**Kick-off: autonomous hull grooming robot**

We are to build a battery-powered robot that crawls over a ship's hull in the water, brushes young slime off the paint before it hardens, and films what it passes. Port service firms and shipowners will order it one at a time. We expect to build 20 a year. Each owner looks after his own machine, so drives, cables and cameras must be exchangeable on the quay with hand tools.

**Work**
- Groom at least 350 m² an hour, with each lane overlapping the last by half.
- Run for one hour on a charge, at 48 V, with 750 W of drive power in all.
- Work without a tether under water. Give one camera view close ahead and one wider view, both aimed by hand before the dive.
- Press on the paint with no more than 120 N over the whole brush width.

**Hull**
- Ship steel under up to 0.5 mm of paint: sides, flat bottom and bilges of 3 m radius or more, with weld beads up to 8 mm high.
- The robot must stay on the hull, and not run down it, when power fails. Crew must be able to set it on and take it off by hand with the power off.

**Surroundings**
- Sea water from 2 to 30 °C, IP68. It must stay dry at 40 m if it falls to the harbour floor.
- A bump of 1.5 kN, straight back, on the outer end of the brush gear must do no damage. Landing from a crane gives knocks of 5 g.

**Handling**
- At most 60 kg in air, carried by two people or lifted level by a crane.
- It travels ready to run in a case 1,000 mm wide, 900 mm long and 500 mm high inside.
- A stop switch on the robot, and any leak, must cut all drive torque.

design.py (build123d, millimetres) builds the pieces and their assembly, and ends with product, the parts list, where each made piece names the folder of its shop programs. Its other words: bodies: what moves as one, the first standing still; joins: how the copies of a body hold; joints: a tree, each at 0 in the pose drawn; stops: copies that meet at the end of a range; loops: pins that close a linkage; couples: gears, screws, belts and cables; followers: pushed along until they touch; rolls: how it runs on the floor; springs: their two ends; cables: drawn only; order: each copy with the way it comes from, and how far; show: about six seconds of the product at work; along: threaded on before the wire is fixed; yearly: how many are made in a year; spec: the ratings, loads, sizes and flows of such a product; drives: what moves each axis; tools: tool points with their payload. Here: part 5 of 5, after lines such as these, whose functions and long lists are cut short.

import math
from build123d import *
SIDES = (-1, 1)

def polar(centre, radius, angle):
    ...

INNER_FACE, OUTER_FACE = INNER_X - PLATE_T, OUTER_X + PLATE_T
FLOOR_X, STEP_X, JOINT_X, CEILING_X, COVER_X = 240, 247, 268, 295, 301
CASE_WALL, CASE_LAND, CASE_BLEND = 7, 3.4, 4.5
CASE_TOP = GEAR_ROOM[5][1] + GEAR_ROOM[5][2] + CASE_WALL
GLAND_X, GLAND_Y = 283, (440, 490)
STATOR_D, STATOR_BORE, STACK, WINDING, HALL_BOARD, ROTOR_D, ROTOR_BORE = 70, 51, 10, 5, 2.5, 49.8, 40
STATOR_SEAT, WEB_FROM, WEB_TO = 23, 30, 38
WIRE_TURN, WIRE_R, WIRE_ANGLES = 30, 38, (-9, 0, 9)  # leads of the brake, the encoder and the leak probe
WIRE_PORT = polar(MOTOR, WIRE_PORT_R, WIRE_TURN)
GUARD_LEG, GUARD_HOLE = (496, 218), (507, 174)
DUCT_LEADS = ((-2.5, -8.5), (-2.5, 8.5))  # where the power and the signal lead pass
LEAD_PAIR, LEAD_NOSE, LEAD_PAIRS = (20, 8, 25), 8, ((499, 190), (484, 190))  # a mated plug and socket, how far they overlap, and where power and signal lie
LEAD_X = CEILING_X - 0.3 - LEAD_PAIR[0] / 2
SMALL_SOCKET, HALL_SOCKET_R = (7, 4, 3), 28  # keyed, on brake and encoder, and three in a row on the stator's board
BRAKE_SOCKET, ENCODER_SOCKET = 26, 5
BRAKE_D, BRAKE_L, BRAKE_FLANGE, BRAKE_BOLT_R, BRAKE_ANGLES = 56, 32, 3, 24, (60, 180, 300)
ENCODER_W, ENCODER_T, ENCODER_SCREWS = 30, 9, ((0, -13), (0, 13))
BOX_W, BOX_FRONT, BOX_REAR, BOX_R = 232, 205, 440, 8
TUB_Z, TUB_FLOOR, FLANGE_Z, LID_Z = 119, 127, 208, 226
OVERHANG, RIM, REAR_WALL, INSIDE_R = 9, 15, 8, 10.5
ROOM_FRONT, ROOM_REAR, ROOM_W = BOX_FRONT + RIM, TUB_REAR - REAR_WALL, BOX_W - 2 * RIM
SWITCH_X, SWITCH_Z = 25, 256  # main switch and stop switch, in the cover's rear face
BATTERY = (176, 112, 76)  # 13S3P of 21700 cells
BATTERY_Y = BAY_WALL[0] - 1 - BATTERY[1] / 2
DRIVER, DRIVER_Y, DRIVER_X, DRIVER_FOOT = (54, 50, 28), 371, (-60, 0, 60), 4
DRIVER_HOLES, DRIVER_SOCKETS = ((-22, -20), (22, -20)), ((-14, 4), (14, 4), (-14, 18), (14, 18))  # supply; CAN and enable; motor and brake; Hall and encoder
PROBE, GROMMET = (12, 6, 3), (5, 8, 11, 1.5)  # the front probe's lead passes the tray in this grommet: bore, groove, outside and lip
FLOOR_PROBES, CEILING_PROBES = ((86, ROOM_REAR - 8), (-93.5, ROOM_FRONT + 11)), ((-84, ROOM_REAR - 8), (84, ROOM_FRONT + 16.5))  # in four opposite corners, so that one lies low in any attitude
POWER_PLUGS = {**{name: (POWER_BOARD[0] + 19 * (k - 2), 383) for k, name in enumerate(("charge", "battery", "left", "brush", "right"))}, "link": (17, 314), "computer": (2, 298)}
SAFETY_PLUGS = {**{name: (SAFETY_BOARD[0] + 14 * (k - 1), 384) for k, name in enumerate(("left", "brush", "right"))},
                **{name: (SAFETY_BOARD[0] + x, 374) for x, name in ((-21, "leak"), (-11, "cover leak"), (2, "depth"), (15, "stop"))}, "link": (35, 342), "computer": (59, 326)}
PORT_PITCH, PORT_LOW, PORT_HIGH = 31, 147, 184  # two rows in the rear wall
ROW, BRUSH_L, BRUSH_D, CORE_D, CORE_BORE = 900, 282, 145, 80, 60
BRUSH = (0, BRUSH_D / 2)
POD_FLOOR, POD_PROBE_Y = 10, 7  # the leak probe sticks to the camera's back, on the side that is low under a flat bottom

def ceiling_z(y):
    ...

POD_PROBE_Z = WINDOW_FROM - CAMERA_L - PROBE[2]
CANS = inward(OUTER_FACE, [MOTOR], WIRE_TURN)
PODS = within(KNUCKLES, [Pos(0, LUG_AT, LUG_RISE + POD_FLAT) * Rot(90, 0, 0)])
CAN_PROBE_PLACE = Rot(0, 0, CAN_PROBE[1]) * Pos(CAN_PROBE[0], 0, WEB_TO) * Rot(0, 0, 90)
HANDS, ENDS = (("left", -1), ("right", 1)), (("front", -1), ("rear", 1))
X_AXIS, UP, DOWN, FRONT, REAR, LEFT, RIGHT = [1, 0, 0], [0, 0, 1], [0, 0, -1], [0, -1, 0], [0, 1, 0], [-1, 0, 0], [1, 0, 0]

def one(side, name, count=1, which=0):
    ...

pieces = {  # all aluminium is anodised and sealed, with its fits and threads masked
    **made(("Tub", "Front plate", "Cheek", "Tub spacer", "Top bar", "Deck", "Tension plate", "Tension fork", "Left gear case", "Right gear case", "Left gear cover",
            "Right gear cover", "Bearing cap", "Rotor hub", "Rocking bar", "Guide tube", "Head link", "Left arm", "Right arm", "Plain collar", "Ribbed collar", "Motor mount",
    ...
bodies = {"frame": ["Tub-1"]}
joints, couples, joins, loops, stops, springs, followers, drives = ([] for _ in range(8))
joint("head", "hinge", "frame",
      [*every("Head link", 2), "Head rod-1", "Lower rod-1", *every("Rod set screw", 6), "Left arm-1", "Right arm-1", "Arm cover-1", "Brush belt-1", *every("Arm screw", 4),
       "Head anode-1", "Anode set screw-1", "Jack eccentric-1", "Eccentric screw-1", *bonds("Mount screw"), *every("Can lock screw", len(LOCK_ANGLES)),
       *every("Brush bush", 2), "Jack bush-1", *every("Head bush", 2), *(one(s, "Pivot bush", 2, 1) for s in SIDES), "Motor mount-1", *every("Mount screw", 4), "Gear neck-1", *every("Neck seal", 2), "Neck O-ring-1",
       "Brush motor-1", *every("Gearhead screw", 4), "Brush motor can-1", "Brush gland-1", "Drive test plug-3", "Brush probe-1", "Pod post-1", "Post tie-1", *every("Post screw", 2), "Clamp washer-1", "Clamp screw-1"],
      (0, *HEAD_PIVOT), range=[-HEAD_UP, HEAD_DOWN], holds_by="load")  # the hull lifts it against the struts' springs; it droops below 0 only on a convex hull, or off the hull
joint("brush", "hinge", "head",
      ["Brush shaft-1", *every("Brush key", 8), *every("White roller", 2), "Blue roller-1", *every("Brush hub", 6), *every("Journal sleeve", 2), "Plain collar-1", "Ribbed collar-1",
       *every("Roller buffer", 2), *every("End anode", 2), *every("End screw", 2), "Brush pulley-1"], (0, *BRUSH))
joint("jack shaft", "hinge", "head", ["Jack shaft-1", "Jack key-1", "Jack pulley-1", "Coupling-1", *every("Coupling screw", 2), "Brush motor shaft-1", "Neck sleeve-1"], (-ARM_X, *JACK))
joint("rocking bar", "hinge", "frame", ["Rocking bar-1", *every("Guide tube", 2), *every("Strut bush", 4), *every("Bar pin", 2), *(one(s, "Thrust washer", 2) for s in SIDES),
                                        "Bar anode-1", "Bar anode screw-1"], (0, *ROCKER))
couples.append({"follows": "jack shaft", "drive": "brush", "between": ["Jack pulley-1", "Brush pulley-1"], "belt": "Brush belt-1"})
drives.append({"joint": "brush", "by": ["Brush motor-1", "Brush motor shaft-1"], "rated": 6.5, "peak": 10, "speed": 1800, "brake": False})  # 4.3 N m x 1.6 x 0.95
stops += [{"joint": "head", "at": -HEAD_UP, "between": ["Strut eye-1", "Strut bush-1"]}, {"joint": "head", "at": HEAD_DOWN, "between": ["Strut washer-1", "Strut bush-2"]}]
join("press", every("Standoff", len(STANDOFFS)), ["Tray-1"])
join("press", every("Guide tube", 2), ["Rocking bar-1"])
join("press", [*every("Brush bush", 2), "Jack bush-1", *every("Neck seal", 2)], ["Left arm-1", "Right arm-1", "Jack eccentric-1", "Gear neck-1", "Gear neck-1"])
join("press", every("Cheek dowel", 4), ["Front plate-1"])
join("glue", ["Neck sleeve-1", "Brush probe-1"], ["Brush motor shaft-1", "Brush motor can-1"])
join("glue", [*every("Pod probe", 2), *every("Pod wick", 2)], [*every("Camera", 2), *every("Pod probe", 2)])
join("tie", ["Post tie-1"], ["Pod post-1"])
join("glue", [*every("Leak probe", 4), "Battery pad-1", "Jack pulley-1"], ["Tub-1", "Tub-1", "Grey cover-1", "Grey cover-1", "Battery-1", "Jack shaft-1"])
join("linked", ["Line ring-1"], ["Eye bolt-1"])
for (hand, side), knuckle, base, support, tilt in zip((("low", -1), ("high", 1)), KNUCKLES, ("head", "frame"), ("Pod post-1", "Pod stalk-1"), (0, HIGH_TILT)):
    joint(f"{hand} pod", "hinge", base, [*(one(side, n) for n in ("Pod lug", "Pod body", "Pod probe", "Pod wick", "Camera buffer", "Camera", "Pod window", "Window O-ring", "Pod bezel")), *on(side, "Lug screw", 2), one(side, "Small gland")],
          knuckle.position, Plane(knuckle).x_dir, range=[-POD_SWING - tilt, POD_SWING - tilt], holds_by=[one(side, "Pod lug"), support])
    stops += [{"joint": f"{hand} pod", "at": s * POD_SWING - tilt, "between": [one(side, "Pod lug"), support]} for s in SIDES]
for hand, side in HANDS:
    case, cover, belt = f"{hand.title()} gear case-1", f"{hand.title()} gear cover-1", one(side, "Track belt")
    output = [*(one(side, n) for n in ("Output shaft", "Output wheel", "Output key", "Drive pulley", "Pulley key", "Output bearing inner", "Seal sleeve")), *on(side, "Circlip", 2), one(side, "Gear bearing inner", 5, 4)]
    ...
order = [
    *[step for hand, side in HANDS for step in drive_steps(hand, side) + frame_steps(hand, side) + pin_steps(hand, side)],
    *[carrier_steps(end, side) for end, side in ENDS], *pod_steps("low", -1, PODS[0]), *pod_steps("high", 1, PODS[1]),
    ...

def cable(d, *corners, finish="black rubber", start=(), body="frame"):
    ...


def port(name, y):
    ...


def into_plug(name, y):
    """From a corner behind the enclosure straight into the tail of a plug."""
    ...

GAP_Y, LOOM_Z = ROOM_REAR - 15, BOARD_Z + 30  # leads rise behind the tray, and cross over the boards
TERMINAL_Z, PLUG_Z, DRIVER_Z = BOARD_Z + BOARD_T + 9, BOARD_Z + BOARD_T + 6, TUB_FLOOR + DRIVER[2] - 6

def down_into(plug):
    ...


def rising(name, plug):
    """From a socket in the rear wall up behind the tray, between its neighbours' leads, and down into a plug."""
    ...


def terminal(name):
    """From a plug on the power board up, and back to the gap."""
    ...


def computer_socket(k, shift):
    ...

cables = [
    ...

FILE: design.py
    *[cable(3, *rising(name, plug)) for name, plug in (("low pod", computer_socket(0, -4)), ("high pod", computer_socket(1, 4)), ("aerial", computer_socket(1, -4)), ("charge", computer_socket(0, 0)))],
    cable(2.5, *rising("depth", SAFETY_PLUGS["depth"])),
    *[cable(2, *rising(name, SAFETY_PLUGS["leak"])) for name in ("left power", "brush", "right power", "low pod", "high pod")],
    *[cable(1.2, *[(pod * Pos(x, y, POD_PROBE_Z - z)).position for x, y, z in ((4.5, POD_PROBE_Y, 0), (4.5, POD_PROBE_Y, 9), (0, 1, 9))], body=f"{hand} pod")
      for hand, pod in zip(("low", "high"), PODS)],  # from each pod's probe into the camera's cable
    cable(2.5, (SWITCH_X, BOX_REAR - REAR_WALL, SWITCH_Z), (SWITCH_X, GAP_Y, SWITCH_Z), (*SAFETY_PLUGS["stop"], SWITCH_Z), (*SAFETY_PLUGS["stop"], PLUG_Z)),
    cable(2.5, *[(-SWITCH_X, y, z) for y, z in ((BOX_REAR - REAR_WALL, SWITCH_Z), (GAP_Y, SWITCH_Z), (GAP_Y, PORT_HIGH + 12), (BATTERY_Y + BATTERY[1] / 2, PORT_HIGH + 12))]),
    cable(3.5, port("charge", ROOM_REAR), port("charge", GAP_Y + 2), *terminal("charge")[::-1], finish="red rubber"),
    *[cable(4.5, (POWER_PLUGS["battery"][0] + u, BATTERY_Y + BATTERY[1] / 2, PORT_HIGH), *[(x + u, y, z) for x, y, z in ((POWER_PLUGS["battery"][0], GAP_Y + 7, PORT_HIGH), *terminal("battery")[::-1])], finish=colour)
      for u, colour in ((-3.8, "black rubber"), (3.8, "red rubber"))],
    cable(2, (*FLOOR_PROBES[0], TUB_FLOOR + PROBE[2]), (*FLOOR_PROBES[0], LOOM_Z), *down_into(SAFETY_PLUGS["leak"])),
    cable(2, (*FLOOR_PROBES[1], TUB_FLOOR + PROBE[2]), (*FLOOR_PROBES[1], LOOM_Z - 8), (FLOOR_PROBES[1][0], 290, LOOM_Z - 2), *down_into(SAFETY_PLUGS["leak"])),
    *[cable(2, (x, y, ceiling_z(y) - PROBE[2]), (x, y, z), *down_into(SAFETY_PLUGS["cover leak"])) for (x, y), z in zip(CEILING_PROBES, (LOOM_Z + 15, LOOM_Z - 9))],
    *[cable(3, (*a, PLUG_Z), (*a, LOOM_Z - 4), (*b[:2], LOOM_Z - 4), b) for a, b in (
        (POWER_PLUGS["link"], (*SAFETY_PLUGS["link"], PLUG_Z)), (POWER_PLUGS["computer"], computer_socket(0, 4)), (SAFETY_PLUGS["computer"], computer_socket(1, 0)))],
]
for name, x, wall_sockets in zip(("left", "brush", "right"), DRIVER_X, (("left power", "left signal"), ("brush", "brush"), ("right power", "right signal"))):
    supply, bus, *motor = ((x + u, DRIVER_Y + v) for u, v in DRIVER_SOCKETS)
    cables += [cable(4.5, *terminal(name), (POWER_PLUGS[name][0], GAP_Y + 7, 200), (*supply, 200), (*supply, DRIVER_Z), finish="red rubber"),
               cable(3, (*SAFETY_PLUGS[name], PLUG_Z), (*SAFETY_PLUGS[name], LOOM_Z - 6), (SAFETY_PLUGS[name][0], GAP_Y - 2, LOOM_Z - 6), (SAFETY_PLUGS[name][0], GAP_Y - 2, 194), (*bus, 194), (*bus, DRIVER_Z)),
               *[cable(d, port(socket, ROOM_REAR), (*at, PORT_HIGH), (*at, DRIVER_Z)) for d, socket, at in zip((6, 4), wall_sockets, motor)]]
for (hand, side), can in zip(HANDS, CANS):
    def at(x, y, z):
        return side * x, y, z

    power, signal = (polar(polar(WIRE_PORT, u, WIRE_TURN), v, WIRE_TURN + 90) for u, v in DUCT_LEADS)
    board_z, gland_z = STATOR_SEAT - STACK - WINDING - HALL_BOARD, CASE_TOP - CASE_WALL + 1
    (power_y, pair_z), (signal_y, _) = LEAD_PAIRS
    plug_z, socket_z = pair_z - LEAD_PAIR[2] / 2, pair_z + LEAD_PAIR[2] / 2
    tails = ([(WIRE_R - 4, WEB_TO + BRAKE_SOCKET - 8), (WIRE_R - 4, WEB_TO + BRAKE_SOCKET), (BRAKE_D / 2 - SMALL_SOCKET[2], WEB_TO + BRAKE_SOCKET)],
             [(WIRE_R - 4, WEB_TO + BRAKE_L - 3), (WIRE_R - 4, WEB_TO + BRAKE_L + ENCODER_SOCKET), (ENCODER_W / 2 - SMALL_SOCKET[2], WEB_TO + BRAKE_L + ENCODER_SOCKET)], [])
    leads = [[Pos(*polar((0, 0), r, angle), z) for r, z in ((HALL_SOCKET_R - 1, board_z - SMALL_SOCKET[2]), (HALL_SOCKET_R - 1, -6), (WIRE_R, -6), (WIRE_R, WEB_TO + 11), *tail)] for angle, tail in zip(WIRE_ANGLES, tails)]
    leads[2] += [CAN_PROBE_PLACE * Pos(4, 0, z) for z in (11, PROBE[2])]
    cables += [
        cable(9, at(GLAND_X, GLAND_Y[1], gland_z), at(GLAND_X, GLAND_Y[1], 308), at(246, 540, 308), at(234, 577, 233), at(90, 577, 233), *into_plug(f"{hand} power", 535)),
        cable(7, at(GLAND_X, GLAND_Y[0], gland_z), at(GLAND_X, GLAND_Y[0], 298), at(252, 520, 291), at(240, 588, 236), at(60, 588, 236), *into_plug(f"{hand} signal", 555)),
        cable(5, at(LEAD_X, power_y, socket_z), at(LEAD_X, power_y, socket_z + 7), at(GLAND_X, GLAND_Y[1], gland_z - 8), at(GLAND_X, GLAND_Y[1], gland_z)),
        cable(4, at(LEAD_X, signal_y, socket_z), at(LEAD_X, signal_y, 217), at(GLAND_X, GLAND_Y[0], 217), at(GLAND_X, GLAND_Y[0], gland_z)),
        *[cable(d, at(OUTER_FACE - board_z, *lead), at(LEAD_X, *lead), at(LEAD_X, y, plug_z)) for d, lead, y in ((5, power, power_y), (4, signal, signal_y))],
        cable(1.6, at(FLOOR_X + PROBE[2], *GUARD_HOLE), at(LEAD_X, *GUARD_HOLE), at(LEAD_X + 7, power_y + 2, plug_z)),
        *[cable(1.6, *[(can * point).position for point in lead]) for lead in leads]]

product = {
    "name": "Autonomous hull grooming robot",
    "yearly": 20,
    "pieces": pieces, "bodies": bodies, "joins": joins, "joints": joints, "stops": stops, "loops": loops, "couples": couples, "followers": followers, "springs": springs,
    "drives": drives,
    "tools": [{"on": "Blue roller-1", "at": [0, BRUSH[0], 0], "payload_kg": 0}],
    "cables": cables,
    "order": order,
    "rolls": {"along": FRONT, "wheels": [[f"{hand} front wheel", one(side, "Track wheel", 2)] for hand, side in HANDS], "driven_by": "left front wheel"},  # the wheels run on the belts, which grip the hull and steer by their two speeds
    "show": [{"move": {"low pod": 12, "high pod": 15, "brush": 360}, "seconds": 0.8},
             {"move": {"left track": 420, "right track": 420, "brush": 2160}, "seconds": 1.8, "steady": True},
             {"move": {"left track": 610, "right track": 610, "brush": 2960, "head": -6}, "seconds": 0.8, "steady": True},
             {"move": {"left track": 800, "right track": 800, "brush": 3760, "head": 0}, "seconds": 0.8, "steady": True},
             {"move": {"left track": 380, "right track": 380, "brush": 5400, "low pod": 0, "high pod": 0}, "seconds": 1.8, "steady": True}],
    "spec": {"grams": 45000,
             "size": [ROW, None, None], "volts": 48, "watts": 750, "ip": 68, "run_hours": 1,
             "loads": [*[{"on": one(side, "Magnet backer"), "newtons": 1850, "way": DOWN} for side in SIDES],  # side-on to the bilge
                       {"on": "End anode-2", "newtons": 1500, "way": REAR}]},  # a bump with the tracks' rated thrust
}
